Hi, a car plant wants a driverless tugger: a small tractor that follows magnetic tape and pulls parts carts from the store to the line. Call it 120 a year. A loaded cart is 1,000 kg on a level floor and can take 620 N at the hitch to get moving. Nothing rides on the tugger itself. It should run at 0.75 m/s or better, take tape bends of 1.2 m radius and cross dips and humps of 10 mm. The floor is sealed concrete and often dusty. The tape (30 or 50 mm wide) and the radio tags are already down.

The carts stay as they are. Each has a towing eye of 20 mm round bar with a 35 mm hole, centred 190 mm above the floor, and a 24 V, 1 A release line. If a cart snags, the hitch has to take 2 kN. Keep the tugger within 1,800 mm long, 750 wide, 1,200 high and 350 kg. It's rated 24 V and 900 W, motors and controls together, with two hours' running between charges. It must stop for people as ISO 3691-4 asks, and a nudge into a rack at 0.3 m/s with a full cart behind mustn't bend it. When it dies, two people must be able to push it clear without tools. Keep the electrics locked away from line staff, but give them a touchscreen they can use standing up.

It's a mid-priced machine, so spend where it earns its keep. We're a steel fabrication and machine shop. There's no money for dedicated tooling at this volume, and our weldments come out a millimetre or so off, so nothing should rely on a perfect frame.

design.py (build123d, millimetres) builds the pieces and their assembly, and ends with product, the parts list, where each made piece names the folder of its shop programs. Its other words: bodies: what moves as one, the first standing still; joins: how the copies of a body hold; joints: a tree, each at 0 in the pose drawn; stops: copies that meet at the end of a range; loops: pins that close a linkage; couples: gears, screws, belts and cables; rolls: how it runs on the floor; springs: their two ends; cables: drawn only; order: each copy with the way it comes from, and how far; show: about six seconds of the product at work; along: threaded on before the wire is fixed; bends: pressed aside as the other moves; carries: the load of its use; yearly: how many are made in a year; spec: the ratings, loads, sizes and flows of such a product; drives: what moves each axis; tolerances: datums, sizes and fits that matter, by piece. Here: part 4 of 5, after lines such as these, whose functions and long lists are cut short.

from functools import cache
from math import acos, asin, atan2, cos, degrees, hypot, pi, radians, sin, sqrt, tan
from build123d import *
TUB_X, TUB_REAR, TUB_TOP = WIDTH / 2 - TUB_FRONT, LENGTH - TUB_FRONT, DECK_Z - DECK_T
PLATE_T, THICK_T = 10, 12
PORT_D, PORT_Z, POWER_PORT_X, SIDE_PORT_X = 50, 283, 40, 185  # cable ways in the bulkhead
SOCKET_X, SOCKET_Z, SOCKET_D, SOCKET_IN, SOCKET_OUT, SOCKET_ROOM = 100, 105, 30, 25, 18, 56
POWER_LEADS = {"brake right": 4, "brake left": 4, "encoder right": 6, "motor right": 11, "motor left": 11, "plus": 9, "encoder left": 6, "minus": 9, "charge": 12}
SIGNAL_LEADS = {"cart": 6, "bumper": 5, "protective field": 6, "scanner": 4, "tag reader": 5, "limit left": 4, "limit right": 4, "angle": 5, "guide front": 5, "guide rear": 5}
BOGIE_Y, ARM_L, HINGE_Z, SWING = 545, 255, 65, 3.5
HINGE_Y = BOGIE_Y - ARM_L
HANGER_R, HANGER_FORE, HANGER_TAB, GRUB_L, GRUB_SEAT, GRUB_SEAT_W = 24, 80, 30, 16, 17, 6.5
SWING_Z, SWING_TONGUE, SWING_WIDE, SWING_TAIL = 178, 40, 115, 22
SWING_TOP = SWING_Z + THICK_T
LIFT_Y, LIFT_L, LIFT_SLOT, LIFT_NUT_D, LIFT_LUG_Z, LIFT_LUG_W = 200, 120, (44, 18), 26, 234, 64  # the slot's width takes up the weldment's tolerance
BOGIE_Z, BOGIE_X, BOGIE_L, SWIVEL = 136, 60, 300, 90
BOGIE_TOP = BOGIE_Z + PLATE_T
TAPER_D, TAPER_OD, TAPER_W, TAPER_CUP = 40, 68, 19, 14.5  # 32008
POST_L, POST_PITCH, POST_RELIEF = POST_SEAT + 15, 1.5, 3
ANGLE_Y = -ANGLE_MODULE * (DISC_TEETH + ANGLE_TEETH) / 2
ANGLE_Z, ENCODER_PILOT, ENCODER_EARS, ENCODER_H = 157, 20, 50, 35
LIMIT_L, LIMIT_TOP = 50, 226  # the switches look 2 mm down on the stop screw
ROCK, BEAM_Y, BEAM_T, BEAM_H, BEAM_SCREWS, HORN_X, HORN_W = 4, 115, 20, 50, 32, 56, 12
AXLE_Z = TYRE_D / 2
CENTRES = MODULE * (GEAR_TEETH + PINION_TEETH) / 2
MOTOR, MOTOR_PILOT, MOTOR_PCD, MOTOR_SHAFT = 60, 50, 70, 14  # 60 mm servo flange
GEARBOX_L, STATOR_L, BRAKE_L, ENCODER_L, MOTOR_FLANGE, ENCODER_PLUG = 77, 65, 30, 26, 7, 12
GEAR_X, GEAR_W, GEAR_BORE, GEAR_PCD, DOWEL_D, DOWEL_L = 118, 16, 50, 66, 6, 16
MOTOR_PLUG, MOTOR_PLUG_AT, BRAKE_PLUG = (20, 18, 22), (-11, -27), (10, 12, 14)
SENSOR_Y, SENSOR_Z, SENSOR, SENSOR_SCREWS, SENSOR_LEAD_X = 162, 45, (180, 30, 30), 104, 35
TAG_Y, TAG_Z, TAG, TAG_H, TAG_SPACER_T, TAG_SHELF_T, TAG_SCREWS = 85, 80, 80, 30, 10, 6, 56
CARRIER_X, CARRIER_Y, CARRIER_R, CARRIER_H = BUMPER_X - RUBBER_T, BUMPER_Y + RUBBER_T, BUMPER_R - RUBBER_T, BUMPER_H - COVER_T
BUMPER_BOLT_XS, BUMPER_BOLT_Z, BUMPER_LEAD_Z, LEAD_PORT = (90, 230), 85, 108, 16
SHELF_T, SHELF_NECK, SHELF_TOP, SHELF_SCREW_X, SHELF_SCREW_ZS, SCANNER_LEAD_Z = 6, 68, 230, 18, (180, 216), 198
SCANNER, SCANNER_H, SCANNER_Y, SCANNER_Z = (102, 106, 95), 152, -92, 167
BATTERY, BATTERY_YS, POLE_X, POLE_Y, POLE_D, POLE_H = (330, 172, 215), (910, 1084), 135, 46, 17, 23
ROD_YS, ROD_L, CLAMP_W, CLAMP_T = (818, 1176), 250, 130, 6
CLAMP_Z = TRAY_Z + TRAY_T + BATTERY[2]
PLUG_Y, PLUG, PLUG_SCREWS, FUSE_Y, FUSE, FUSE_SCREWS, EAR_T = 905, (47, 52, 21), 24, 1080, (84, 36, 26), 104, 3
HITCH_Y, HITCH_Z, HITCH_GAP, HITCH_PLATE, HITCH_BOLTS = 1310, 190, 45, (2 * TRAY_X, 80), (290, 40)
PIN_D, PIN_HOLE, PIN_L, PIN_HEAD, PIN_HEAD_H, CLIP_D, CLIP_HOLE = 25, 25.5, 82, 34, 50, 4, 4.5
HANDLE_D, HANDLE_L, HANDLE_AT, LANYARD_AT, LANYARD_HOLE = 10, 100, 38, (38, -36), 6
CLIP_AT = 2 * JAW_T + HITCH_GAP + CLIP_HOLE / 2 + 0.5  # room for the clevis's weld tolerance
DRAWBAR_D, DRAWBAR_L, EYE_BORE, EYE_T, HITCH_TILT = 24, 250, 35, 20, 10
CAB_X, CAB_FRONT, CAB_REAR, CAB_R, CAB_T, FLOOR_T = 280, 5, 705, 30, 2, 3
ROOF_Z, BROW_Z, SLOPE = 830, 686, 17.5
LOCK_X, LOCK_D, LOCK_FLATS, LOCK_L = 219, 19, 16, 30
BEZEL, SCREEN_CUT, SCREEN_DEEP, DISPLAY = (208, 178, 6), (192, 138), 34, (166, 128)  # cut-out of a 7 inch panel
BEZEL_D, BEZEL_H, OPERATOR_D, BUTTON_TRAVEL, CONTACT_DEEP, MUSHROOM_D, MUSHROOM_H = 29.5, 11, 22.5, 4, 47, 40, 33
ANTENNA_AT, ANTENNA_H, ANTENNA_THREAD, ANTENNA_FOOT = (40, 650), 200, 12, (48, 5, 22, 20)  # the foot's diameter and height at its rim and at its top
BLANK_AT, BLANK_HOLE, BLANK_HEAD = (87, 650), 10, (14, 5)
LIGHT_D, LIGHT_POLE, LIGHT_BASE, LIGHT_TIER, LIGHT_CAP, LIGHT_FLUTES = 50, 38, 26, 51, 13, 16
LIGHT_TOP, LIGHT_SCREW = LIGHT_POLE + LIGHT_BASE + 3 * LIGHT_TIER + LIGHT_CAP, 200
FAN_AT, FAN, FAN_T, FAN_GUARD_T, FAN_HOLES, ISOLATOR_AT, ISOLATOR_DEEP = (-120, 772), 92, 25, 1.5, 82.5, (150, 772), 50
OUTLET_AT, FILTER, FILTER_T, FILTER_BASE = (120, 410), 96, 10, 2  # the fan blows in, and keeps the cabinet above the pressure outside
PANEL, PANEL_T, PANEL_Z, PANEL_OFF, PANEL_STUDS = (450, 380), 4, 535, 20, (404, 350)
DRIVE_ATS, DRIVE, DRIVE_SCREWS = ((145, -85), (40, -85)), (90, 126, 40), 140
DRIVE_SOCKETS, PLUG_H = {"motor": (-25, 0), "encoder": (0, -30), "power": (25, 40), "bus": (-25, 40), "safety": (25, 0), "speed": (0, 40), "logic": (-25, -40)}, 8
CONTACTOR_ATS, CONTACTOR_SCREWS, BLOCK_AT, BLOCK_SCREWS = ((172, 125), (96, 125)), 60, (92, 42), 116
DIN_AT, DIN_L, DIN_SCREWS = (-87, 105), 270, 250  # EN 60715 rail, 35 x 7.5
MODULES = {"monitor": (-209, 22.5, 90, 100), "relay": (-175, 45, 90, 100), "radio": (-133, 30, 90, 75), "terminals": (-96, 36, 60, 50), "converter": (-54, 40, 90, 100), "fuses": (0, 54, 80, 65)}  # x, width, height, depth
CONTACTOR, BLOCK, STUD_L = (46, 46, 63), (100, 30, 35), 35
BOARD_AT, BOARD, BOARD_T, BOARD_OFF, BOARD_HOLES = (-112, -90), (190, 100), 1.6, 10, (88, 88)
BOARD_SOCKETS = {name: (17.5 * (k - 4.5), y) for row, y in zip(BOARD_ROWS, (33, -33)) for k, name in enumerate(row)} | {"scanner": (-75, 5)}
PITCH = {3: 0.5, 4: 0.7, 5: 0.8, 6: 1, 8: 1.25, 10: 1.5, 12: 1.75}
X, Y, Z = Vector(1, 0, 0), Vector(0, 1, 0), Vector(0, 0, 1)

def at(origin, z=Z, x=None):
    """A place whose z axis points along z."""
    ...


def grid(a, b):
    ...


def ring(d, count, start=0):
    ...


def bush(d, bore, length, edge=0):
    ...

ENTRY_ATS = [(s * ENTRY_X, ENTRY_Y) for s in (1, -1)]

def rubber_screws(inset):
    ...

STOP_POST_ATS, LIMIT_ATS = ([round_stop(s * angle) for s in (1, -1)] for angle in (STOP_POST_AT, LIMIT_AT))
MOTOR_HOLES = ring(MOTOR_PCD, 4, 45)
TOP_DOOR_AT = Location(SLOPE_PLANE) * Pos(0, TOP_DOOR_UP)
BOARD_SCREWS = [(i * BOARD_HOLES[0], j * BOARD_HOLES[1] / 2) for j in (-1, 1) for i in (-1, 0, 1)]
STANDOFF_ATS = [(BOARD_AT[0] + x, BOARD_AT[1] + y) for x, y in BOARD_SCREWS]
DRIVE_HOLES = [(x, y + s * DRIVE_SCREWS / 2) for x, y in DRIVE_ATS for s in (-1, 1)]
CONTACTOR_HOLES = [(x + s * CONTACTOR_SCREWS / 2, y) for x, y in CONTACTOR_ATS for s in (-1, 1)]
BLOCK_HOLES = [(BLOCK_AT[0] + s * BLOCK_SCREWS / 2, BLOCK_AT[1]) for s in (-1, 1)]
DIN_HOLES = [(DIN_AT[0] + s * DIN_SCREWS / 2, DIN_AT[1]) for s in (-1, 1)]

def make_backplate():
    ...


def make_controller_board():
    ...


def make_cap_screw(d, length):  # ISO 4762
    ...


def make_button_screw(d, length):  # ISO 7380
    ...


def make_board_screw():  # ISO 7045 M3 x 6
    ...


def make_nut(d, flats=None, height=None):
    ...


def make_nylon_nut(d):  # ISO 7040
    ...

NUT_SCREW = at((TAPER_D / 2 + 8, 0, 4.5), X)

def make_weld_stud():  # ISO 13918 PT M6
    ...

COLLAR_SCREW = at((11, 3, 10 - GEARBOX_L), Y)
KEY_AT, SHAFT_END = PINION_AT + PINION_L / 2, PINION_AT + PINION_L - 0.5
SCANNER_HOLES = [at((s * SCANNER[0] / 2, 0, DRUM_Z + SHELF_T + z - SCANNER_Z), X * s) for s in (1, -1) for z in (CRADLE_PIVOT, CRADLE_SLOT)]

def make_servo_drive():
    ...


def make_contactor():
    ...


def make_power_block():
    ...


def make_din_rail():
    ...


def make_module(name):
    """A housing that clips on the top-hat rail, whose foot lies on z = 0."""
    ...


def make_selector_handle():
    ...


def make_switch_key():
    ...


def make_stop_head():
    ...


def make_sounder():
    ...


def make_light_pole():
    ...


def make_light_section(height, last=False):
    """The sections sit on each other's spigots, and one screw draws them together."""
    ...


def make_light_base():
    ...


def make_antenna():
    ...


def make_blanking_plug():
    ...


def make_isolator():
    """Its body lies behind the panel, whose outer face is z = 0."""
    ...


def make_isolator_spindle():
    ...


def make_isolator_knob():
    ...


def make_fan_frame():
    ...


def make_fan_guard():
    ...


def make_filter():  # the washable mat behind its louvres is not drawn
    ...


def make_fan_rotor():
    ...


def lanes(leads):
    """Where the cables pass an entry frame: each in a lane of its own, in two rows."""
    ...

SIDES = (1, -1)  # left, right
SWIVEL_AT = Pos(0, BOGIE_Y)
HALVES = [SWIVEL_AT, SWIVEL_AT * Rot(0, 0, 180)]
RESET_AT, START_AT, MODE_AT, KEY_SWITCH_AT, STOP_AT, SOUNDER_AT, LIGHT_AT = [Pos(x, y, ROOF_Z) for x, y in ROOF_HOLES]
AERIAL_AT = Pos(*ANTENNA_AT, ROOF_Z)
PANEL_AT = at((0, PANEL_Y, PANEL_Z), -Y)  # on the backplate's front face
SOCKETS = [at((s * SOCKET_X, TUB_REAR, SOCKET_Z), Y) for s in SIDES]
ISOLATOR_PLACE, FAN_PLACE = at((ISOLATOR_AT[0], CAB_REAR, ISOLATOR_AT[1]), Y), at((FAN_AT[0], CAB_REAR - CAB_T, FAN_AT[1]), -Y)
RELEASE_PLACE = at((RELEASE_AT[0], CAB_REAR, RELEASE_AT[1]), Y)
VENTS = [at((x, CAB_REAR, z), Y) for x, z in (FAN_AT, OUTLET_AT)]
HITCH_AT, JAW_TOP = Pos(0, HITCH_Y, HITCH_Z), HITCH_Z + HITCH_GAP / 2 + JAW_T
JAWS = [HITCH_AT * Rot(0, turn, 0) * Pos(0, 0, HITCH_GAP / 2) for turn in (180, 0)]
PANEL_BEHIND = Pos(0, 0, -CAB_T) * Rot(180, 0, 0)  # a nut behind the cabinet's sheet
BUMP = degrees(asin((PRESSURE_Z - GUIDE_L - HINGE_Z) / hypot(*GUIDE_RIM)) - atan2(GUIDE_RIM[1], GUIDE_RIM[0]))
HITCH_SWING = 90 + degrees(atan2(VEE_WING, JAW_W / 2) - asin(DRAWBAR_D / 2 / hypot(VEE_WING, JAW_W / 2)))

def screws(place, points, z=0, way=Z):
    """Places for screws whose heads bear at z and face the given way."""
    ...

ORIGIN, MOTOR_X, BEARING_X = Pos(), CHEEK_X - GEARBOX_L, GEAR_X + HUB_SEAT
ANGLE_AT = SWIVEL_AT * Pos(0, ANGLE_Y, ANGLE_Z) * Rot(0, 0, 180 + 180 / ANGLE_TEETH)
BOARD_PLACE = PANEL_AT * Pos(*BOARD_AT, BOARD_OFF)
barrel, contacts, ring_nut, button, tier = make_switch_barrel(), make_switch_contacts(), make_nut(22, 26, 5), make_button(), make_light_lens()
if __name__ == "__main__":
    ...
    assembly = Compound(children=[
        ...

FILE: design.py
        KEY_SWITCH_AT * barrel,  # Key switch barrel-1
        KEY_SWITCH_AT * PANEL_BEHIND * ring_nut,  # Key switch nut-1
        KEY_SWITCH_AT * contacts,  # Key switch contacts-1
        KEY_SWITCH_AT * make_switch_key(),  # Key switch lock-1
        STOP_AT * barrel,  # Emergency stop barrel-1
        STOP_AT * PANEL_BEHIND * ring_nut,  # Emergency stop nut-1
        STOP_AT * contacts,  # Emergency stop contacts-1
        STOP_AT * make_stop_head(),  # Emergency stop head-1
        SOUNDER_AT * make_sounder(),  # Sounder-1
        LIGHT_AT * make_light_pole(),  # Stack light pole-1
        LIGHT_AT * Pos(0, 0, LIGHT_POLE) * make_light_base(),  # Stack light base-1
        LIGHT_AT * Pos(0, 0, LIGHT_POLE + LIGHT_BASE) * tier,  # Green lamp-1
        LIGHT_AT * Pos(0, 0, LIGHT_POLE + LIGHT_BASE + LIGHT_TIER) * tier,  # Amber lamp-1
        LIGHT_AT * Pos(0, 0, LIGHT_POLE + LIGHT_BASE + 2 * LIGHT_TIER) * tier,  # Red lamp-1
        LIGHT_AT * Pos(0, 0, LIGHT_POLE + LIGHT_BASE + 3 * LIGHT_TIER) * make_light_section(LIGHT_CAP, last=True),  # Stack light cap-1
        LIGHT_AT * Pos(0, 0, LIGHT_TOP - 4) * make_cap_screw(4, LIGHT_SCREW),  # Stack light screw-1
        *[p * make_nut(22, 26, 5) for p in (SOUNDER_AT * PANEL_BEHIND, LIGHT_AT * PANEL_BEHIND, ISOLATOR_PLACE)],  # Panel nut
        AERIAL_AT * make_antenna(),  # Antenna-1
        AERIAL_AT * PANEL_BEHIND * make_nut(ANTENNA_THREAD, 15, 2.5),  # Antenna nut-1
        Pos(*BLANK_AT, ROOF_Z) * make_blanking_plug(),  # Blanking grommet-1
        ISOLATOR_PLACE * make_isolator(),  # Isolator-1
        ISOLATOR_PLACE * make_isolator_spindle(),  # Isolator spindle-1
        ISOLATOR_PLACE * make_isolator_knob(),  # Isolator knob-1
        ISOLATOR_PLACE * Pos(0, 0, 24) * make_board_screw(),  # Isolator screw-1
        RELEASE_PLACE * barrel,  # Brake release barrel-1
        RELEASE_PLACE * PANEL_BEHIND * ring_nut,  # Brake release nut-1
        RELEASE_PLACE * contacts,  # Brake release contacts-1
        RELEASE_PLACE * Rot(0, 0, 45) * make_selector_handle(),  # Brake release handle-1
        FAN_PLACE * make_fan_frame(),  # Fan frame-1
        FAN_PLACE * make_fan_rotor(),  # Fan rotor-1
        FAN_PLACE * Pos(0, 0, FAN_T) * make_fan_guard(),  # Fan guard-1
        *[p * make_filter() for p in VENTS],  # Filter
        *[p * make_button_screw(4, 40) for p in screws(VENTS[0], grid(FAN_HOLES, FAN_HOLES), FILTER_BASE)],  # Fan screw
        *[p * make_button_screw(4, 12) for p in screws(VENTS[1], grid(FAN_HOLES, FAN_HOLES), FILTER_BASE)],  # Filter screw
        *[p * make_nylon_nut(4) for vent, deep in zip(VENTS, (FAN_T + FAN_GUARD_T, 0)) for p in screws(vent, grid(FAN_HOLES, FAN_HOLES), -CAB_T - deep, -Z)],  # Fan nut

        *[p * make_weld_stud() for p in screws(PANEL_AT, grid(*PANEL_STUDS), -PANEL_T - PANEL_OFF)],  # Weld stud
        *[p * bush(14, 8.4, PANEL_OFF) for p in screws(PANEL_AT, grid(*PANEL_STUDS), -PANEL_T - PANEL_OFF)],  # Backplate spacer
        PANEL_AT * Pos(0, 0, -PANEL_T) * make_backplate(),  # Backplate-1
        *[p * make_nylon_nut(6) for p in screws(PANEL_AT, grid(*PANEL_STUDS))],  # Backplate nut
        *[PANEL_AT * Pos(*xy) * make_servo_drive() for xy in DRIVE_ATS],  # Servo drive
        *[PANEL_AT * Pos(*xy) * make_contactor() for xy in CONTACTOR_ATS],  # Contactor
        PANEL_AT * Pos(*BLOCK_AT) * make_power_block(),  # Power block-1
        *[p * make_cap_screw(4, 8) for p in screws(PANEL_AT, DRIVE_HOLES + CONTACTOR_HOLES + BLOCK_HOLES, EAR_T)],  # Device screw
        PANEL_AT * Pos(*DIN_AT) * make_din_rail(),  # DIN rail-1
        *[p * make_button_screw(4, 6) for p in screws(PANEL_AT, DIN_HOLES, 1)],  # Rail screw
        PANEL_AT * Pos(MODULES["relay"][0], DIN_AT[1]) * make_module("relay"),  # Safety relay-1
        PANEL_AT * Pos(MODULES["monitor"][0], DIN_AT[1]) * make_module("monitor"),  # Speed monitor-1
        PANEL_AT * Pos(MODULES["radio"][0], DIN_AT[1]) * make_module("radio"),  # Radio-1
        PANEL_AT * Pos(MODULES["converter"][0], DIN_AT[1]) * make_module("converter"),  # Converter-1
        PANEL_AT * Pos(MODULES["terminals"][0], DIN_AT[1]) * make_module("terminals"),  # Fused terminals-1
        PANEL_AT * Pos(MODULES["fuses"][0], DIN_AT[1]) * make_module("fuses"),  # Branch fuses-1
        *[p * bush(4.2, 3, PANEL_T + BOARD_OFF) for p in screws(PANEL_AT, STANDOFF_ATS, -PANEL_T)],  # Standoff
        BOARD_PLACE * make_controller_board(),  # Controller board-1
        *[p * make_board_screw() for p in screws(BOARD_PLACE, BOARD_SCREWS, BOARD_T)],  # Board screw
    ])


# Wiring
#
# Battery rail: 24 V from two 100 Ah blocks in series, through an 80 A fuse, the plug and the isolator; 16 mm2 leads as far as the branch fuses.
#   Branch fuses, behind plug and isolator: 32 A to the charge socket (2 x 6 mm2 and a pilot pair), 10 A to the converter (2 x 1.5 mm2).
# Drive rail: 24 V, 42 A rated and 110 A for 2 s, through two contactors in series and the power block, with a 40 A fuse and 2 x 6 mm2 for each drive.
#   Each drive (25 A, 60 A peak) feeds its motor by a screened torsion cable of 3 x 4 mm2 and reads its encoder by another; CAN, without 24 V, joins it to the board.
# Control rail: 24 V 5 A from the converter, which is fed ahead of the contactors, through the fused terminals to board, safety relay and speed monitor,
#   and to each drive's logic (0.2 A, 2 x 0.5 mm2), so that encoders and CAN stay alive while the contactors are open.
# Safety relay: takes stop button, bumper, brake release, the scanner's protective field (24 V 0.3 A), the charger's pilot and the board's RUN pulses.
#   Its own contacts, two in series, feed each brake (24 V 0.3 A) by a cable of its own; a safety cable takes HALT and both STO channels to each drive.
#   Scanner: HALT at once, so the drives brake at 0.4 m/s2 into the batteries; after 2.3 s STO, and the brakes close. It restarts 2 s after the field clears.
#   Stop button, charger plugged in, overspeed or no RUN pulses: the same, and then both contactors drop. Bumper: STO, brakes and contactors at once.
#   After these the reset button, whose line runs across the board, starts it again. The contactors never open while the drives are braking.
# Speed monitor: reads both motor encoders, by a cable from each drive, and picks the scanner's field by two complementary outputs in the protective field's cable.
#   The board's FIELD line only asks for the bend field (0.4 m, for a halt of 0.16 m). It is given while both wheels run under 0.35 m/s; otherwise the long field
#   (1.3 m, for a halt of 0.88 m) holds. The scanner stops the vehicle if the two lines are ever alike, and the monitor if an encoder's tracks fail.
# Brake release: its NO contact bridges the relay's brake contacts, whatever the relay's state, so that the vehicle can be pushed by hand.
#   Its NC contact, and the brakes' feed, which the relay reads back, act as the stop button does. The board parks the vehicle at 21 V and the converter
#   works down to 18 V; a battery that is flatter still is fed through the charge socket.
# Board: makes 5 V 1 A and 3.3 V. CAN with 24 V: guide sensors, angle encoder, tag reader. RS-485 with 24 V: touchscreen, radio.
#   Inputs: start, reset, mode, key, two limit switches, relay state, cart line, and the scanner's warning field, in which it slows to 0.3 m/s.
#   High-side outputs, 24 V 15 mA, for the safety relay's sinking inputs: RUN and FIELD.
#   Low-side outputs: three lamps, sounder, fan, and the cart's release (24 V 1 A, with a resettable fuse of its own).
#   Each bus has a TVS array at its socket. Sockets: JST VH for supply and cart, PH for switched loads and the drives' CAN, XH for inputs and powered buses.
# The bogie's cables are drawn through the post before their screw-terminal plugs go on at the cabinet's end; a loop under the deck takes up their twist.
#   Each is free for 500 or more, untied from its plug to the entry frame that grips it.
# Other cables are tied every 200 and beside each plug, and their lugs on the battery poles wear boots; ties, lugs and boots are not drawn

BEND = 3.3  # radius of a bend, in cable diameters
BUNDLE = {"motor": (0, -9.5), "encoder": (-11, -3.5), "guide": (11, -4), "brake": (-4, 0)}  # one half's cables in the post
BUNDLE_Z, BUNDLE_TOP, FRONT_RUN_Z = 119, BOGIE_TOP + POST_L + 5, 252
LOOPS = {"motor left": (415, 260), "motor right": (345, 270), "encoder left": (385, 250), "encoder right": (415, 310),
         "brake left": (405, 250), "brake right": (425, 290), "guide front": (335, 305), "guide rear": (375, 305)}  # y and z of each free loop's tip

LANES = {name: (x + dx, y + dy) for (x, y), leads in zip(ENTRY_ATS, (POWER_LEADS, SIGNAL_LEADS)) for name, (dx, dy) in lanes(leads).items()}
LEAD_DS = POWER_LEADS | SIGNAL_LEADS
ORANGE, BLACK, RED, GREY, GREEN = "orange rubber", "black rubber", "red rubber", "grey rubber", "green rubber"


def lead(d, finish, *runs):
    """Each run is a body and the corners of the way on it; between runs the cable hangs free."""
    through = []
    for body, corners in runs:
        points = [Vector(c) for c in corners]
        ways = [(b - a).normalized() for a, b in zip(points, points[1:])]
        marks = [(points[0], ways[0])]
        for corner, a, b in zip(points[1:], ways, ways[1:]):
            reach = BEND * d * tan(radians(a.get_angle(b)) / 2)
            marks += [(corner - a * reach, a), (corner + b * reach, b)]
        through += [[body, list(point), list(way)] for point, way in marks + [(points[-1], ways[-1])]]
    return {"d": d, "finish": finish, "through": through}


def fixed(d, finish, *corners):
    return lead(d, finish, ("chassis", corners))


def within(place, *points):
    return [(place * Pos(point)).position for point in points]


def entry(xy, dx, dy, out, straight):
    """The last two corners of a lead that enters a unit on the backplate from the front."""
    return within(PANEL_AT, *[(xy[0] + dx, xy[1] + dy, z) for z in (out + straight, out)])


def socket(name, straight=50):
    return entry(BOARD_AT, *BOARD_SOCKETS[name], BOARD_OFF + BOARD_T + PLUG_H, straight)


def terminal(name, side, out, straight, dx=0):
    """The same for a module on the rail, from above (1) or below (-1)."""
    x, _, height, _ = MODULES[name]
    return within(PANEL_AT, *[(x + dx, DIN_AT[1] + side * (height / 2 + dy), out) for dy in (straight, 0)])


def down_from(place, deep, drop):
    return within(place, (0, 0, -deep), (0, 0, -deep - drop))


def through_deck(name, y, z, *inside):
    """Along its lane under the deck from y, up through the entry frame, and on by the corners inside the cabinet."""
    x, lane_y = LANES[name]
    return [(x, y, z), (x, lane_y, z), (x, lane_y, Vector(inside[0]).Z), *inside]


def looped(name, *inside):
    """The same for a cable that comes out of the post."""
    x, (y, z) = LANES[name][0], LOOPS[name]
    return ("chassis", [(x - 40 * x / abs(x), y, z), *through_deck(name, y, z, *inside)])


def bogie_leads(k):
    """Motor, encoder, brake and guide sensor of one half: up through the post, round the loop, and through the deck to the backplate."""
    hand, end, half = ("left", "right")[k], ("front", "rear")[k], HALVES[k]
    start = lambda name, z, *corners: within(half, *corners, (*BUNDLE[name], z), (*BUNDLE[name], z + 14))
    post = lambda name: ("bogie", within(half, (*BUNDLE[name], SWING_Z), (*BUNDLE[name], BUNDLE_TOP)))
    upward = lambda x, plug, z, straight: [(x, (MOTOR + plug[0]) / 2 - CENTRES, AXLE_Z + z + plug[1] / 2 + dz) for dz in (0, straight)]
    encoder = Vector(MOTOR_X - STATOR_L - BRAKE_L - 2, ENCODER_PLUG - CENTRES, BUNDLE_Z)
    guide = [(SENSOR_LEAD_X, y, z) for y, z in ((-SENSOR_Y, SENSOR_Z), (20 - SENSOR_Y, SENSOR_Z), (20 - SENSOR_Y, BUNDLE_Z), (-MOTOR, BUNDLE_Z))]
    drive = lambda name, straight: entry(DRIVE_ATS[k], *DRIVE_SOCKETS[name], DRIVE[2], straight)
    brake = terminal("relay", -1, 70 + 15 * k, 40 - 15 * k, -16)
    return [
        lead(11, ORANGE, ("rocker", start("motor", BUNDLE_Z + 1, *upward(MOTOR_X + MOTOR_PLUG_AT[1], MOTOR_PLUG, MOTOR_PLUG_AT[0], 14))), post("motor"),
             looped(f"motor {hand}", *drive("motor", 30))),
        lead(6, GREEN, ("rocker", within(half, encoder, encoder + X * 22, (*BUNDLE["encoder"], BUNDLE_Z), (*BUNDLE["encoder"], BUNDLE_Z + 21))), post("encoder"),
             looped(f"encoder {hand}", *drive("encoder", 25))),
        lead(4, BLACK, ("rocker", start("brake", BUNDLE_Z - 9, *upward(MOTOR_X - STATOR_L - BRAKE_L / 2, BRAKE_PLUG, 0, 16))), post("brake"),
             looped(f"brake {hand}", *[(x, y + 8 * k, 370 + 8 * k) for x, y in ((40, 575), (-235, 575))], (-235, 575 + 8 * k, brake[0].Z), *brake)),
        lead(5, GREY, ("bogie", within(half, *guide, (*BUNDLE["guide"], BUNDLE_Z), (*BUNDLE["guide"], BUNDLE_TOP))),
             looped(f"guide {end}", *socket(f"guide {end}", 30))),
    ]


def pole(side, k, dy):
    return (side * POLE_X, BATTERY_YS[k] + (1 - 2 * k) * POLE_Y + dy * POLE_D / 2, PORT_Z)


def plug_pole(side, dy):
    return (POWER_PORT_X + 11 * side, PLUG_Y + dy, PORT_Z)


def stud(k, side, straight=35):
    return entry(CONTACTOR_ATS[k], 8 * side, 0, CONTACTOR[2], straight)


def main_switch(side, dz, straight):
    return within(ISOLATOR_PLACE, *[(15 * side, -dz, -CAB_T - ISOLATOR_DEEP - dy) for dy in (straight, 0)])


def from_rear(k, name, *inside):
    """From a socket in the rear wall, past the batteries and through the bulkhead."""
    x, y, z = SIDES[k] * SOCKET_X, BATTERY_YS[1] + BATTERY[1] / 2 + 9, CLAMP_Z + 10
    return [(x, TUB_REAR - SOCKET_IN, SOCKET_Z), (x, y, SOCKET_Z), (x, y, z), (LANES[name][0], y, z), *through_deck(name, y - 100, PORT_Z, *inside)]


def from_front(name, finish, corners, *inside):
    """From a sensor at the front, up and over the caster bed."""
    x, y, _ = corners[-1]
    return fixed(LEAD_DS[name], finish, *corners, (x, y, FRONT_RUN_Z), *through_deck(name, y, FRONT_RUN_Z, *inside))


def from_arm(name, top, x, y, z):
    """From a sensor on the swing arm; it hangs free as far as (x, y, z)."""
    return lead(LEAD_DS[name], GREY, ("swing arm", within(SWIVEL_AT, top, Vector(top) + Z * 5)), ("chassis", [(x, y, z), *through_deck(name, y, z, *socket(name, 30))]))


def lanyard(k, start, way, *hang):
    """A wire rope that keeps the hitch pin or its clip on a jaw."""
    x, y = LANYARD_AT
    return lead(2, "bright steel", ("drop pin", [start, Vector(start) + way * 60]), ("chassis", within(JAWS[k], *[(x + dx, y, z) for dx, z in (*hang, (0, 0))])))


FUSE_Z, SCANNER_BACK = CLAMP_Z + CLAMP_T + 17, SCANNER_Y + SCANNER[1] / 2
CABLES = [
    *bogie_leads(0), *bogie_leads(1),
    from_arm("angle", (0, ANGLE_Y, SWING_TOP + ENCODER_H), -60, BOGIE_Y + ANGLE_Y, 262),
    from_arm("limit left", (*LIMIT_ATS[0], LIMIT_TOP), -118, 590, 270), from_arm("limit right", (*LIMIT_ATS[1], LIMIT_TOP), 20, 578, 290),

    fixed(9, BLACK, pole(-1, 0, 1), pole(-1, 1, -1)),
    fixed(9, RED, pole(1, 1, 1), (POLE_X, FUSE_Y + 28, FUSE_Z), (FUSE[1] / 2, FUSE_Y + 28, FUSE_Z)),
    fixed(9, RED, (0, FUSE_Y - FUSE[0] / 2, FUSE_Z), (0, FUSE_Y - 62, FUSE_Z), plug_pole(-1, 72), plug_pole(-1, PLUG[1])),
    fixed(9, BLACK, pole(1, 0, 1), (POLE_X, PLUG_Y + 95, PORT_Z), plug_pole(1, 95), plug_pole(1, PLUG[1])),
    fixed(9, RED, plug_pole(-1, -PLUG[1]), plug_pole(-1, -135), *through_deck("plus", 670, PORT_Z, *main_switch(1, 0, 48))),
    fixed(9, BLACK, plug_pole(1, -PLUG[1]), plug_pole(1, -130), *through_deck("minus", 685, PORT_Z, *entry(BLOCK_AT, 40, 0, BLOCK[2], 50))),
    fixed(9, RED, *main_switch(-1, 12, 60)[::-1], *stud(0, 1)),
    fixed(9, RED, *stud(0, -1)[::-1], *stud(1, 1)),
    fixed(9, RED, *stud(1, -1)[::-1], *entry(BLOCK_AT, -40, 0, BLOCK[2], 63)),
    *[fixed(11, BLACK, *entry(BLOCK_AT, dx, 0, BLOCK[2], 45)[::-1], *entry(xy, *DRIVE_SOCKETS["power"], DRIVE[2], 40)) for xy, dx in zip(DRIVE_ATS, (14, -14))],
    fixed(9, RED, *main_switch(-1, -12, 32)[::-1], (MODULES["fuses"][0] + 14, CAB_REAR - CAB_T - ISOLATOR_DEEP - 32, ISOLATOR_AT[1] + 12), *terminal("fuses", 1, 45, 25, 14)),
    fixed(6, BLACK, *within(PANEL_AT * Pos(*BLOCK_AT), (-BLOCK[0] / 2, 0, 20)), *terminal("fuses", -1, 20, 23, 14)),
    fixed(12, BLACK, *from_rear(0, "charge", (100, 545, 545), *terminal("fuses", -1, 50, 55))),
    fixed(4, GREY, *terminal("fuses", 1, 20, 50, -18)[::-1], *terminal("relay", 1, 20, 45, 14)),  # the charger's pilot

    fixed(7, BLACK, *terminal("fuses", 1, 50, 35, -10)[::-1], *terminal("converter", 1, 50, 30, -8)),
    fixed(5, BLACK, *terminal("converter", -1, 40, 22)[::-1], *terminal("terminals", -1, 40, 37, 8)),
    fixed(5, BLACK, *terminal("terminals", -1, 25, 55, 8)[::-1], (-33, 615, 530), *socket("supply")),
    fixed(4, BLACK, *terminal("terminals", -1, 15, 40, -8)[::-1], *terminal("relay", -1, 15, 25, 14)),
    *[fixed(4, BLACK, *terminal("terminals", -1, 45, 87 + 8 * k, -2 - 10 * k)[::-1], *within(PANEL_AT, *[(-14, y, 88 - 8 * k) for y in (-12 - 8 * k, xy[1] + DRIVE_SOCKETS["logic"][1])]),
            *entry(xy, *DRIVE_SOCKETS["logic"], DRIVE[2], 48 - 8 * k)) for k, xy in enumerate(DRIVE_ATS)],
    fixed(5, GREY, *terminal("relay", -1, 30, 25, -14)[::-1], (-190, 610, 535), *socket("safety relay")),
    *[fixed(4, GREY, *terminal("relay", 1, 32 + 10 * k, 65 - 10 * k, 14)[::-1], *within(PANEL_AT * Pos(*CONTACTOR_ATS[k]), (0, 90 - 10 * k, 32 + 10 * k), (0, CONTACTOR[1] / 2, 32 + 10 * k))) for k in (0, 1)],
    *[fixed(5, GREY, *terminal("relay", -1, 92 - 10 * k, 30 + 10 * k, 14)[::-1], *within(PANEL_AT, (-60, 30 - 10 * k, 120 - 10 * k)), *entry(xy, *DRIVE_SOCKETS["safety"], DRIVE[2], 80 - 35 * k))
      for k, xy in enumerate(DRIVE_ATS)],
    *[fixed(5, GREEN, *terminal("monitor", -1, 15 + 20 * k, 85)[::-1], *within(PANEL_AT, (-75, -25, 15 + 20 * k), (-10, -5, 58 + 8 * k), (xy[0], -5, 58 + 8 * k)),
            *entry(xy, *DRIVE_SOCKETS["speed"], DRIVE[2], 18 + 8 * k)) for k, xy in enumerate(DRIVE_ATS)],
    fixed(5, GREY, *down_from(RELEASE_PLACE, CONTACT_DEEP, 30), *terminal("relay", 1, 50, 70, 4)),
    fixed(5, GREY, *down_from(STOP_AT, CONTACT_DEEP, 30), *terminal("relay", 1, 85, 30, -14)),
    from_front("protective field", GREY, [(-2.2, y, SCANNER_LEAD_Z) for y in (SCANNER_BACK, 60)], *terminal("relay", -1, 65, 50, 8)),
    from_front("scanner", GREY, [(3.2, y, SCANNER_LEAD_Z) for y in (SCANNER_BACK, 72)], *socket("scanner", 30)),
    from_front("bumper", BLACK, [(x, y, BUMPER_LEAD_Z) for x, y in ((0, CARRIER_Y), (0, 30), (-70, 30))], *terminal("relay", -1, 50, 60, -3)),
    from_front("tag reader", GREY, [(20, y, TAG_Z + TAG_H / 2) for y in (TAG_Y + TAG / 2, 155)], *socket("tag reader", 30)),
    fixed(6, GREY, *from_rear(1, "cart", *socket("cart", 30))),
    *[fixed(5, GREY, *entry(xy, *DRIVE_SOCKETS["bus"], DRIVE[2], 20 + 10 * k)[::-1], *socket(name, 40 + 10 * k)) for k, (xy, name) in enumerate(zip(DRIVE_ATS, ("drive left", "drive right")))],
    *[fixed(4, GREY, *down_from(place, CONTACT_DEEP, 70), socket(name, out)[0] + Z * 130, *socket(name, out))
      for place, name, out in ((RESET_AT, "reset", 145), (START_AT, "start", 120), (MODE_AT, "mode", 130), (KEY_SWITCH_AT, "key", 140))],
    fixed(5, GREY, *down_from(LIGHT_AT, 16, 25), (150, 550, 790), socket("stack light", 110)[0] + Z * 170, *socket("stack light", 110)),
    fixed(4, GREY, *down_from(SOUNDER_AT, 40, 25), socket("sounder", 100)[0] + Z * 240, *socket("sounder", 100)),
    fixed(3, BLACK, *within(FAN_PLACE, (FAN / 2, -10, 12), (FAN / 2 + 19, -10, 12), (FAN / 2 + 19, -10, 160)), *socket("fan", 116)),
    fixed(5, GREY, *terminal("radio", -1, 60, 30)[::-1], (-51, 605, 525), *socket("radio", 60)),
    fixed(4, BLACK, *down_from(AERIAL_AT, 12, 20), *terminal("radio", 1, 62, 113)),
    lead(12, BLACK, ("chassis", within(SOCKETS[1], (0, 0, SOCKET_OUT), (0, 0, SOCKET_OUT + 10))),  # the cart's line
         ("hitch", [(0, HITCH_Y + DRAWBAR_L - 20, HITCH_Z + dz) for dz in (-60, -DRAWBAR_D / 2)])),
    lead(6, GREY, ("top door", within(TOP_DOOR_AT, (1 - SCREEN_CUT[0] / 2, 0, -25), (-170, 0, -25), (-170, 0, -70))),
         ("chassis", [(-220, 470, 660), (-220, 470, 720), (-220, 560, 720), (-220, 560, 450), *socket("screen", 100)])),
    lanyard(1, (HANDLE_L / 2, HITCH_Y, JAW_TOP + HANDLE_AT), X, (72, 20), (0, 20)),
    lanyard(0, (-52, HITCH_Y - 3 * CLIP_D, JAW_TOP - CLIP_AT), -Z, (0, 70)),
]


# The product

S235, S355, DC01, C45, ALLOY, POM = "mild steel S235", "structural steel S355", "steel DC01", "steel C45", "alloy steel 42CrMo4", "acetal (POM)"
SHEET_ALUMINIUM, BAR_ALUMINIUM = "aluminium 5052-H32", "aluminium 6061-T6"
GREY_PAINT, BLUE_PAINT, CREAM_PAINT, ZINC, BLACKENED = "#7b7c78 paint", "#153c8a paint", "#e2decb paint", "zinc steel", "blackened steel"
MADE = [
    (S235, GREY_PAINT, ["Chassis left", "Chassis right", "Front arch lip", "Rear arch lip", "Caster bed", "Hinge hanger", "Bulkhead", "Lift lug", "Pressure plate", "Battery tray", "Wheel pad", "Hitch backing",
                        "Cross tube", "Top rail", "Tag shelf", "Fork top", "Fork leg", "Bumper wall", "Bumper rib", "Bumper back", "Cover tab", "Strap tab", "Bumper cover", "Scanner shelf",
                        "Scanner cradle", "Scanner drum", "Drum lid", "Drum lug", "Bogie plate", "Rocker lug", "Rocker beam", "Cheek", "Battery clamp"]),
    (S355, GREY_PAINT, ["Hitch plate", "Hitch jaw", "Hitch stop", "Swing plate", "Swing arm", "Hinge sleeve"]),
    (DC01, BLUE_PAINT, ["Band half", "Deck"]),
    (DC01, CREAM_PAINT, ["Cabinet wall", "Cabinet top", "Cabinet back", "Cabinet floor", "Front door frame", "Top door frame", "Front door", "Top door", "Front door rib", "Top door rib"]),
    (S235, CREAM_PAINT, ["Stay tab", "Stay foot", "Pivot pad"]),
    (SHEET_ALUMINIUM, CREAM_PAINT, ["Battery lid"]),
    (SHEET_ALUMINIUM, "aluminium", ["Sensor bracket", "Hub cap", "Backplate"]),
    (BAR_ALUMINIUM, "aluminium", ["Wheel hub", "Gear case", "Bearing spacer", "Angle disc"]),
    (C45, BLACKENED, ["Rear axle", "Cross shaft", "Swivel housing", "Post", "Stub axle", "Stop sleeve", "Stop post"]),
    (ALLOY, BLACKENED, ["Wheel gear", "Pinion", "Hitch pin"]),
    (S235, ZINC, ["Dust ring", "Pinion washer", "Spring guide"]),
    (POM, "white plastic", ["Tag spacer"]),
    ("brass C360", "brass", ["Angle pinion"]),
    ("spring steel", "black paint", ["Spring"]),
    ("FR4", "green", ["Controller board"]),
]
STANDARD = {  # every screw in a tapped hole is set with medium threadlocker, which is not listed as a join
    "Tag screw": "ISO4762 M4x45", "Lid screw": "ISO10642 M4x12", "Caster bolt": "ISO4017 M10x16", "Axle washer": "ISO7089 M16", "Axle nut": "ISO10511 M16x1.5",
    "Fork screw": "ISO4762 M10x20", "Hitch bolt": "ISO4017 M12x30", "Strap screw": "ISO7380 M5x8", "Edge screw": "ISO4762 M5x10", "Bumper screw": "ISO4762 M8x12",
    "Scanner screw": "ISO7380 M5x8", "Cradle screw": "ISO7380 M5x8", "Drum screw": "ISO7380 M5x12", "Shelf screw": "ISO4762 M6x10", "Entry screw": "ISO4762 M5x25",
    "Beam screw": "ISO4762 M8x25", "Grub screw": f"ISO4026 M6x{GRUB_L}", "Guide screw": "ISO4762 M8x20", "Lift rod": f"ROD M12x{LIFT_L}", "Jam nut": "ISO4035 M12", "Housing screw": "ISO4762 M8x20",
    "Encoder screw": "ISO4762 M4x12", "Set screw": "ISO4026 M4x6", "Post screw": "ISO4762 M8x20", "Disc screw": "ISO10642 M4x12", "Stop screw": "ISO4762 M8x30",
    "Cheek screw": "ISO4762 M5x12", "Motor screw": "ISO4762 M5x16", "Pinion screw": "ISO7380 M5x12", "Gear screw": "ISO4762 M6x20",
    **dict.fromkeys(("Dowel", "Beam dowel", "Case dowel"), f"ISO2338 {DOWEL_D}x{DOWEL_L}"), "Filter screw": "ISO7380 M4x12",
    "Wheel bearing inner": "BEARING 6005", "Wheel bearing outer": "BEARING 6005", "Case screw": "ISO4762 M5x20", "Sensor screw": "ISO4762 M5x10", "Bracket screw": "ISO7380 M5x12",
    "Tie rod": f"ROD M8x{ROD_L}", "Tie nut": "ISO7040 M8", "Plug screw": "ISO4762 M4x25", "Fuse screw": "ISO7380 M5x8", "Cabinet screw": "ISO4762 M8x25", "Collar screw": "ISO4762 M4x12",
    "Knob screw": "ISO7380 M5x8", "Fan screw": "ISO7380 M4x40", "Fan nut": "ISO10511 M4", "Backplate nut": "ISO7040 M6", "Device screw": "ISO4762 M4x8", "Rail screw": "ISO7380 M4x6",
    "Stop post screw": "ISO4762 M8x25", "Hub cap screw": "ISO7380 M5x12", "Locking screw": "ISO4026 M5x8", "Standoff": "STANDOFF M3x14", "Board screw": "ISO7045 M3x6",
    "Isolator screw": "ISO7045 M3x6",
}


def thread(male, d, length, place=ORIGIN, pitch=None):
    """Goes down from its place."""
    start, end = within(place, (0, 0, 0), (0, 0, -length))
    return {"male": male, "d": d, "pitch": pitch or PITCH[d], "from": list(start), "to": list(end)}


def tapped(d, length, places):
    return [thread(False, d, length, place) for place in places]


def unit(bought, *parts):
    """A bought unit; each of its parts is (name, material, finish, grams) and its threads."""
    return {name: {"bought": bought, "material": material, "finish": finish, "grams": grams, **({"threads": threads} if threads else {})} for name, material, finish, grams, *threads in parts}


def ring_nut_of(name, d, pitch, height, grams=4):
    return (name, "brass", "nickel", grams, thread(False, d, height, Pos(0, 0, height), pitch))


def switch(name, bought, *operators):
    return unit(bought, (f"{name} barrel", "zinc alloy", "chrome", 30, thread(True, 22, 12, pitch=1.5)), ring_nut_of(f"{name} nut", 22, 1.5, 5),
                (f"{name} contacts", "PA6", "grey plastic", 24), *operators)


STEEL, BRIGHT, PLASTIC = "steel", "bright steel", "black plastic"
PIECES = {
    **{name: {"folder": name.lower().replace(" ", "_"), "material": material, "finish": finish} for material, finish, names in MADE for name in names},
    **{name: {"bought": bought} for name, bought in STANDARD.items()},
    "Band screw": {"bought": "ISO7380 M5x10", "finish": BLACKENED},  # only stills the band; the cabinet's screws hold the deck
    "Cover screw": {"bought": "ISO7380 M8x12", "finish": BLACKENED},
    "Cart drawbar": {"bought": "parts cart's drawbar with towing eye", "material": STEEL, "finish": "#e08a12 paint", "grams": 1300, "prop": True},
    **unit("swivel castor, top plate 140 x 110, 180 x 50 polyurethane, 300 kg", ("Caster plate", STEEL, ZINC, 720), ("Caster fork", STEEL, ZINC, 1000),
           ("Caster centre", "aluminium", "#b9b9b4 paint", 900), ("Caster tread", "polyurethane", "#8a5a4c plastic", 310)),
    **unit("heavy wheel 200 x 50, polyurethane on a ribbed iron centre, two ball bearings of bore 20, 800 kg", ("Rear centre", "cast iron", "#b9b9b4 paint", 3135),
           ("Rear tread", "polyurethane", "#a8452f plastic", 392), ("Rear bearings", "bearing steel", BRIGHT, 83)),
    **unit("press-on tyre 160 x 45, bore 130, polyurethane on a steel band", ("Tyre band", STEEL, BRIGHT, 595), ("Tyre tread", "polyurethane", "#2a2a2a plastic", 275)),
    **unit("flanged composite bush 20 x 23 x 21.5, flange 30", ("Hinge bush", "steel with a bronze and PTFE lining", "tin-plated steel", 20)),
    **unit("flanged composite bush 16 x 18 x 12, flange 24", ("Rocker bush", "steel with a bronze and PTFE lining", "tin-plated steel", 6.3)),
    **unit("pack of shim rings 20 x 28 x 3, steel, DIN 988, made up to suit", ("Hinge shim", STEEL, BRIGHT, 7.1)),
    **unit("pack of shim rings 16 x 22 x 2, steel, DIN 988, made up to suit", ("Rocker shim", STEEL, BRIGHT, 2.8)),
    **unit("shoulder screw 16 x 20, M12, ISO 7379, 12.9", ("Rocker pin", "alloy steel 12.9", BLACKENED, 78, thread(True, 12, 14, Pos(0, 0, -4)))),
    **unit("rotary shaft seal 80 x 100 x 10, type AS, nbr", ("Case seal", "rubber", "black rubber", 62)),
    **unit("slotted spring pin ISO 8752 10 x 100, heavy duty", ("Pin handle", "spring steel", ZINC, 38)),
    **unit("taper roller bearing 32008, 40 x 68 x 19", ("Swivel bearing cup", "bearing steel 100Cr6", BRIGHT, 89), ("Swivel bearing cone", "bearing steel 100Cr6", BRIGHT, 181)),
    **unit("rotary shaft seal 50 x 72 x 8, type AS, nbr", ("Swivel seal", "rubber", "black rubber", 37)),
    **unit("cone-head grease nipple M6 x 1", ("Grease nipple", STEEL, ZINC, 3, thread(True, 6, 5.5))),
    **unit("bearing lock nut M40 x 1.5, 58 x 9, tapped for a radial locking screw", ("Bearing nut", STEEL, BRIGHT, 95, thread(False, TAPER_D, 9, Pos(0, 0, 9), POST_PITCH), thread(False, 5, 8, NUT_SCREW))),
    **unit("serrated flange nut M12, class 8, zinc plated, DIN 6923", ("Lift nut", STEEL, ZINC, 22, thread(False, 12, 12, Pos(0, 0, 12)))),
    **unit("parallel key DIN6885 A 5 x 5 x 20, steel C45", ("Key", C45, BRIGHT, 4)),
    **unit("shaft circlip DIN 471 25 x 1.2, groove 23.9 x 1.3", ("Shaft circlip", "spring steel", BLACKENED, 2)),
    **unit("bore circlip DIN 472 47 x 1.75, groove 49.5 x 1.85", ("Bore circlip", "spring steel", BLACKENED, 6.5)),
    **unit("R-clip of 4 mm wire for a 25 mm pin", ("R-clip", "spring steel", ZINC, 20)),
    **unit("planetary gearbox 60 mm, 10:1, 30 N m, 60 N m peak", ("Gearbox output", STEEL, BRIGHT, 250, thread(False, 5, 12, Pos(0, 0, SHAFT_END))),
           ("Gearbox input", STEEL, BRIGHT, 100, thread(False, 4, 9.5, COLLAR_SCREW * Pos(0, 0, -3.5))), ("Gearbox case", STEEL, BLACKENED, 740, *tapped(5, 12, screws(ORIGIN, MOTOR_HOLES) + screws(ORIGIN, MOTOR_HOLES, -GEARBOX_L, -Z)))),
    **unit("servo motor 60 mm, 24 V 400 W, 3000 rpm, 1.27 N m, with spring brake 1.3 N m and 2500-line encoder", ("Motor stator", "aluminium", "black paint", 900),
           ("Motor rotor", STEEL, BRIGHT, 400), ("Motor brake", STEEL, "black paint", 450), ("Motor encoder", "PA6", PLASTIC, 100)),
    **unit("multi-turn absolute encoder 38 mm, CAN, 24 V 1 W", ("Angle encoder", "aluminium", "aluminium", 110), ("Angle encoder shaft", STEEL, BRIGHT, 10)),
    **unit("inductive proximity switch M12 x 1, 4 mm range, 24 V", ("Limit switch", "brass", "nickel", 25, thread(True, 12, LIMIT_L, pitch=1)), ring_nut_of("Limit switch nut", 12, 1, 2.5, 1.7)),
    **unit("magnetic guide sensor, 16 points, CAN, 24 V 1.5 W", ("Guide sensor", "aluminium", "black paint", 260, *tapped(5, 10, screws(ORIGIN, ring(SENSOR_SCREWS, 2))))),
    **unit("RFID floor tag reader, CAN, 24 V 2 W", ("Tag reader", "ABS", PLASTIC, 240)),
    **unit("safety laser scanner, 270 degrees, protective and warning field to 3 m, two field sets chosen by a complementary input pair, 24 V 8 W", ("Scanner body", "aluminium", "#e9cf12 paint", 1000, *tapped(5, 8, SCANNER_HOLES)), ("Scanner hood", "PC", PLASTIC, 200),
           ("Scanner display", "PC", PLASTIC, 1.4), ("Scanner lamp", "PC", "green plastic", 0.1), ("Scanner cap", "PC", "grey plastic", 0.5), ("Scanner tongue", "PC", PLASTIC, 0.5)),
    **unit("safety contact bumper 96 x 20 on its channel, two NC channels, 24 V", ("Sensing bumper", "rubber EPDM", "black rubber", 1700, *tapped(5, 10, rubber_screws(0)))),
    **unit("earthing strap 50 x 3, conductive rubber", ("Static strap", "rubber", "black rubber", 12)),
    **unit("sealed lead-acid battery 12 V 100 Ah, with two carrying handles", ("Battery", "ABS", "dark grey plastic", 30000)),
    **unit("battery plug pair, 2 poles, keyed, 120 A", ("Battery plug", "PC", "red plastic", 85)),
    **unit("fuse holder with cover and 80 A fuse", ("Main fuse", "PA6", PLASTIC, 130)),
    **unit("charge socket with cap, 2 poles and 2 pilot contacts, keyed, 24 V 32 A", ("Charge socket", "PA6", PLASTIC, 70, thread(True, SOCKET_D, SOCKET_IN, pitch=1.5))),
    **unit("cart line socket with cap, 4 poles, keyed, 24 V 1 A", ("Cart socket", "PA6", PLASTIC, 60, thread(True, SOCKET_D, SOCKET_IN, pitch=1.5))),
    **unit("hex lock nut M30x1.5", ring_nut_of("Socket nut", SOCKET_D, 1.5, 5, 15)),
    **unit("hex lock nut M22x1.5", ring_nut_of("Panel nut", 22, 1.5, 5, 8)),
    **unit("barbed rubber bush for a 50 mm hole in a 6 mm wall", ("Bulkhead grommet", "rubber", "black rubber", 6)),
    **unit("barbed rubber bush for a 16 mm hole in a 12 mm wall", ("Bumper grommet", "rubber", "black rubber", 2)),
    **unit("barbed rubber bush for a 16 mm hole in a 10 mm wall", ("Scanner grommet", "rubber", "black rubber", 2)),
    **unit("closed rubber grommet for a 10 mm hole in a 2 mm wall", ("Blanking grommet", "rubber", "black rubber", 1.2)),
    **unit("split cable entry frame, size 24, IP54, with slit grommets for 9 cables of 4 to 12 mm", ("Power entry", "PA6", PLASTIC, 140)),
    **unit("split cable entry frame, size 24, IP54, with slit grommets for 10 cables of 4 to 6 mm", ("Signal entry", "PA6", PLASTIC, 150)),
    **unit("sponge rubber pad 12 x 20 x 4 with a hole, self-adhesive", ("Band pad", "foam", "black rubber", 0.2)),
    **unit("hexagon weld nut M5, DIN 929, painted with the deck", ("Deck nut", S235, BLUE_PAINT, 2, thread(False, 5, 4, Pos(0, 0, 4)))),
    **unit("hexagon weld nut M8, DIN 929", ("Floor nut", S235, CREAM_PAINT, 6, thread(False, 8, 6.5, Pos(0, 0, 6.5)))),
    **unit("foam gasket strip 10 x 15.5, self-adhesive, cut for the front door", ("Front gasket", "foam", "black rubber", 30)),
    **unit("foam gasket strip 10 x 15.5, self-adhesive, cut for the top door", ("Top gasket", "foam", "black rubber", 34)),
    **unit("shoulder screw 6 x 10, M5, ISO 7379, 12.9", ("Door pivot", "alloy steel 12.9", BLACKENED, 6, thread(True, 5, 7.1, Pos(0, 0, -2.4)))),
    **unit("shoulder screw 6 x 12, M5, ISO 7379, 12.9", ("Stay pin", "alloy steel 12.9", BLACKENED, 6.5, thread(True, 5, 7.1, Pos(0, 0, -2.4)))),
    **unit("nylon spacer 6.2 x 12 x 5.6", ("Stay spacer", "PA6", "white plastic", 0.5)),
    **unit("telescopic friction stay with eyes 6/15, stroke 110, length 290, slips at 150 N, with end stop", ("Stay tube", S235, "black paint", 78), ("Stay rod", STEEL, "chrome", 44)),
    **unit("nylon thrust washer 6.2 x 12 x 2.8", ("Door spacer", "PA6", "white plastic", 0.3)),
    **unit("cabinet cam lock M19 x 30 with a screwed-on 40 mm cam", ("Lock barrel", "zinc die-cast", "chrome", 29, thread(True, LOCK_D, LOCK_L, pitch=1)), ("Lock plug", "zinc die-cast", "chrome", 22),
           ("Lock cam", STEEL, ZINC, 20), ring_nut_of("Lock nut", LOCK_D, 1, 3)),
    **unit("mushroom knob 22 x 28, tapped M5", ("Door knob", "zinc die-cast", "chrome", 38, thread(False, 5, 10, at((0, 0, 0), -Z)))),
    **unit("touchscreen 7 inch, RS-485, 24 V 7 W", ("Touchscreen", "ABS", "#4b4d4f plastic", 520), ("Touchscreen glass", "glass", "#8fb0a4 plastic", 55),
           ("Touchscreen bed", "silicone", "black rubber", 24), ("Touchscreen clamp", "PA6", PLASTIC, 4)),
    **switch("Button", "flush push button with metal bezel, 22 mm, 1 NO, 24 V", ("Reset button", "PC", "dark grey plastic", 3), ("Start button", "PC", "green plastic", 3)),
    **switch("Selector", "selector switch with metal bezel, 22 mm, 2 positions, 24 V", ("Selector handle", "PA6", PLASTIC, 7)),
    **switch("Brake release", "selector switch with metal bezel, 22 mm, 2 positions, 1 NO + 1 NC, 24 V 2 A", ("Brake release handle", "PA6", PLASTIC, 7)),
    **switch("Key switch", "key switch with metal bezel, 22 mm, 2 positions, 24 V", ("Key switch lock", "zinc alloy", PLASTIC, 24)),
    **switch("Emergency stop", "emergency stop button with metal bezel, 22 mm, 40 mm head, 2 NC, 24 V", ("Emergency stop head", "PA6", "red plastic", 14)),
    **unit("panel sounder 22 mm, 24 V 0.5 W", ("Sounder", "aluminium", "aluminium", 25, thread(True, 22, 16, pitch=1.5))),
    **unit("stack light pole, M22 x 1.5", ("Stack light pole", "aluminium", "aluminium", 30, thread(True, 22, 16, pitch=1.5), thread(False, 4, 20, Pos(0, 0, LIGHT_POLE + 3)))),
    **unit("LED stack light 50 mm, three tiers, 24 V 4 W", ("Stack light base", "PC", PLASTIC, 35), ("Green lamp", "PC", "#21c24a plastic", 50), ("Amber lamp", "PC", "#e88f12 plastic", 50),
           ("Red lamp", "PC", "#c42b17 plastic", 50), ("Stack light cap", "PC", PLASTIC, 12)),
    **unit("stack light's centre screw M4 x 200", ("Stack light screw", STEEL, BLACKENED, 20, thread(True, 4, 30, Pos(0, 0, 30 - LIGHT_SCREW)))),
    **unit("whip antenna 2.4 GHz, through-panel M12", ("Antenna", "TPE", PLASTIC, 45, thread(True, ANTENNA_THREAD, 12, pitch=1)), ring_nut_of("Antenna nut", ANTENNA_THREAD, 1, 2.5, 1.7)),
    **unit("battery isolator switch 48 V 100 A, 22 mm", ("Isolator", "PA6", PLASTIC, 190, thread(True, 22, 10, Pos(0, 0, 10), 1.5)),
           ("Isolator spindle", "PA6", PLASTIC, 4, thread(False, 3, 6, Pos(0, 0, 22))), ("Isolator knob", "PA6", "red plastic", 12)),
    **unit("axial fan 92 x 92 x 25, 24 V 3 W, 87 m3/h", ("Fan frame", "PBT-GF30", PLASTIC, 50), ("Fan rotor", "PBT-GF30", "dark grey plastic", 34)),
    **unit("louvred filter for a 92 mm fan, with a washable G3 mat", ("Filter", "ABS", PLASTIC, 40)),
    **unit("finger guard for a 92 mm fan", ("Fan guard", STEEL, ZINC, 25)),
    **unit("capacitor-discharge weld stud M6 x 35, steel 4.8", ("Weld stud", S235, "copper", 6.5, thread(True, 6, STUD_L - 2, Pos(0, 0, STUD_L)))),
    **unit("aluminium round spacer 8.4 x 14 x 20, plain", ("Backplate spacer", "aluminium", "aluminium", 5.3)),
    **unit("DC servo drive 24 V, 25 A, 60 A peak, CAN, with a separate logic supply input, looped-through encoder lines, halt input and two-channel safe torque off", ("Servo drive", "aluminium", "black paint", 560)),
    **unit("DC contactor 100 A, coil 24 V 4 W, with mirror contact", ("Contactor", "PA6", PLASTIC, 330)),
    **unit("fused power distribution block, 2 poles, 125 A, two 40 A fuses, with cover", ("Power block", "PA6", "light grey plastic", 220)),
    **unit("top-hat rail EN 60715 35 x 7.5", ("DIN rail", STEEL, ZINC, 85)),
    **unit("configurable safety relay, 20 inputs, 4 semiconductor and 2 relay outputs with off-delay, 24 V 4 W", ("Safety relay", "PA6", "yellow plastic", 330)),
    **unit("safe speed monitor on the safety relay's rail bus, 2 encoder inputs, 4 semiconductor outputs, 24 V 3 W", ("Speed monitor", "PA6", "yellow plastic", 150)),
    **unit("rail fuse holders with a 32 A and a 10 A fuse, minus bar and two through terminals", ("Branch fuses", "PA6", "light grey plastic", 180)),
    **unit("radio modem 2.4 GHz, RS-485, 24 V 3 W", ("Radio", "aluminium", "blue paint", 180)),
    **unit("DC converter 18 to 36 V in, 24 V 5 A out, fused", ("Converter", "aluminium", "aluminium", 480)),
    **unit("fused terminal blocks, six ways, 24 V 6 A", ("Fused terminals", "PA6", "grey plastic", 90)),
}
for clip in ("Shaft circlip", "Bore circlip", "R-clip"):
    PIECES[clip]["flexible"] = True
PIECES["Swing plate"]["threads"] = [thread(False, 12, THICK_T, Pos(*xy, THICK_T), pitch) for xy, pitch in zip([(0, LIFT_Y), *LIMIT_ATS], (None, 1, 1))]


def one(*names):
    return [f"{name}-1" for name in names]


def some(name, count, k=0):
    """The k-th set of so many copies."""
    return [f"{name}-{k * count + n + 1}" for n in range(count)]


def nth(k, *names):
    return [f"{name}-{k + 1}" for name in names]


def pair(*names):
    return nth(0, *names) + nth(1, *names)


def joined(how, firsts, seconds):
    return [[a, b, how] for a in firsts for b in seconds]

def put(copies, way, travel):
    return {"put": copies, "from": list(way), "travel": travel}


def steer(copies, *moves):
    return {"put": copies, "path": [list(move) for move in moves]}


def group(name, first, *steps):
    return {"group": name, "steps": [{"put": first}, *steps]}


def hinge(name, base, place, axis, span=None, **words):
    return {"name": name, "type": "hinge", "on": base, "moves": name, "at": list(place), "axis": list(axis), **({"range": span} if span else {}), **words}


HANDS, DOOR_NAMES, TUB = ("left", "right"), ("Front", "Top"), one("Chassis left", "Chassis right")
LAMPS = one("Stack light base", "Green lamp", "Amber lamp", "Red lamp", "Stack light cap")
STAY_MOUNT = ("Stay spacer", "Stay pin")
SCREEN_COPIES = one("Touchscreen", "Touchscreen glass", "Touchscreen bed")
SCANNER_COPIES = one("Scanner body", "Scanner hood", "Scanner display", "Scanner lamp", "Scanner cap", "Scanner tongue")
MODULE_COPIES = one("Safety relay", "Speed monitor", "Radio", "Converter", "Fused terminals", "Branch fuses")
ROOF_CONTROLS = (("reset", "Reset button", RESET_AT), ("start", "Start button", START_AT), ("emergency stop", "Emergency stop head", STOP_AT),
                 ("selector", "Selector handle", MODE_AT), ("key switch", "Key switch lock", KEY_SWITCH_AT))

BODIES = {
    "chassis": TUB,
    "swing arm": one("Swing plate", "Hinge sleeve", "Lift rod", "Lift nut", "Swivel housing", "Swivel seal", "Grease nipple", "Angle encoder") + some("Housing screw", 6)
    + pair("Swing arm", "Hinge bush", "Spring guide", "Guide screw", "Jam nut", "Swivel bearing cup", "Encoder screw", "Limit switch", "Limit switch nut", "Stop post", "Stop post screw"),
    "bogie": one("Bogie plate", "Post", "Angle disc", "Dust ring", "Bearing nut", "Locking screw", "Stop sleeve", "Stop screw")
    + pair("Rocker lug", "Rocker bush", "Swivel bearing cone", "Sensor bracket", "Guide sensor")
    + [copy for name, count in (("Post screw", 6), ("Disc screw", 3), ("Sensor screw", 4), ("Bracket screw", 4)) for copy in some(name, count)],
    "rocker": pair("Rocker beam", "Rocker shim", "Rocker pin", "Cheek", "Stub axle", "Gearbox case", "Motor stator", "Motor brake", "Motor encoder", "Shaft circlip", "Gear case", "Case seal")
    + some("Grease nipple", 3)[1:] + [copy for name, count in (("Beam dowel", 4), ("Beam screw", 8), ("Cheek screw", 16), ("Motor screw", 8), ("Wheel bearing inner", 4), ("Case dowel", 4), ("Case screw", 8))
                                      for copy in some(name, count)],
    "angle sensor": one("Angle pinion", "Angle encoder shaft", "Set screw"),
    "drop pin": one("Hitch pin", "Pin handle", "R-clip"),
    "hitch": one("Cart drawbar"),
    "front door": nth(0, "Front door", "Front door rib", "Stay tab", "Lock barrel", "Lock nut", "Door knob", "Knob screw") + nth(1, *STAY_MOUNT),
    "top door": one("Top door", "Top door rib") + SCREEN_COPIES + nth(1, "Stay tab", "Lock barrel", "Lock nut", "Door knob", "Knob screw") + some("Touchscreen clamp", 4) + nth(3, *STAY_MOUNT),
    "isolator": one("Isolator spindle", "Isolator knob", "Isolator screw"),
    "brake release": one("Brake release handle"),
    **{name: one(piece) for name, piece, _ in ROOF_CONTROLS},
}
JOINTS = [
    hinge("swing arm", "chassis", (0, HINGE_Y, HINGE_Z), X, [-SWING, BUMP]),
    hinge("bogie", "swing arm", (0, BOGIE_Y, SWING_Z), Z, [-SWIVEL, SWIVEL]),
    hinge("rocker", "bogie", (0, BOGIE_Y, AXLE_Z), Y, [-ROCK, ROCK]),
    hinge("angle sensor", "swing arm", ANGLE_AT.position, Z),
    hinge("drop pin", "chassis", HITCH_AT.position, Z, slack=True),
    # The eye hangs loose on the pin, between the jaws; its cart, which is not drawn, carries and swings it
    {**hinge("hitch", "chassis", HITCH_AT.position, Z, {"tilt": [-HITCH_TILT, HITCH_TILT], "lean": [-HITCH_TILT, HITCH_TILT], "turn": [-HITCH_SWING, HITCH_SWING]}, holds_by="load"),
     "type": "ball", "slack": True},
    *[{**hinge(name, "chassis", place.position, -Z, [0, BUTTON_TRAVEL]), "type": "slide"} for name, _, place in ROOF_CONTROLS[:3]],
    *[hinge(name, "chassis", place.position, -Z, [0, 90]) for name, _, place in ROOF_CONTROLS[3:]],
    hinge("isolator", "chassis", ISOLATOR_PLACE.position, Y, [0, 90]),
    hinge("brake release", "chassis", RELEASE_PLACE.position, -Y, [0, 90]),
]
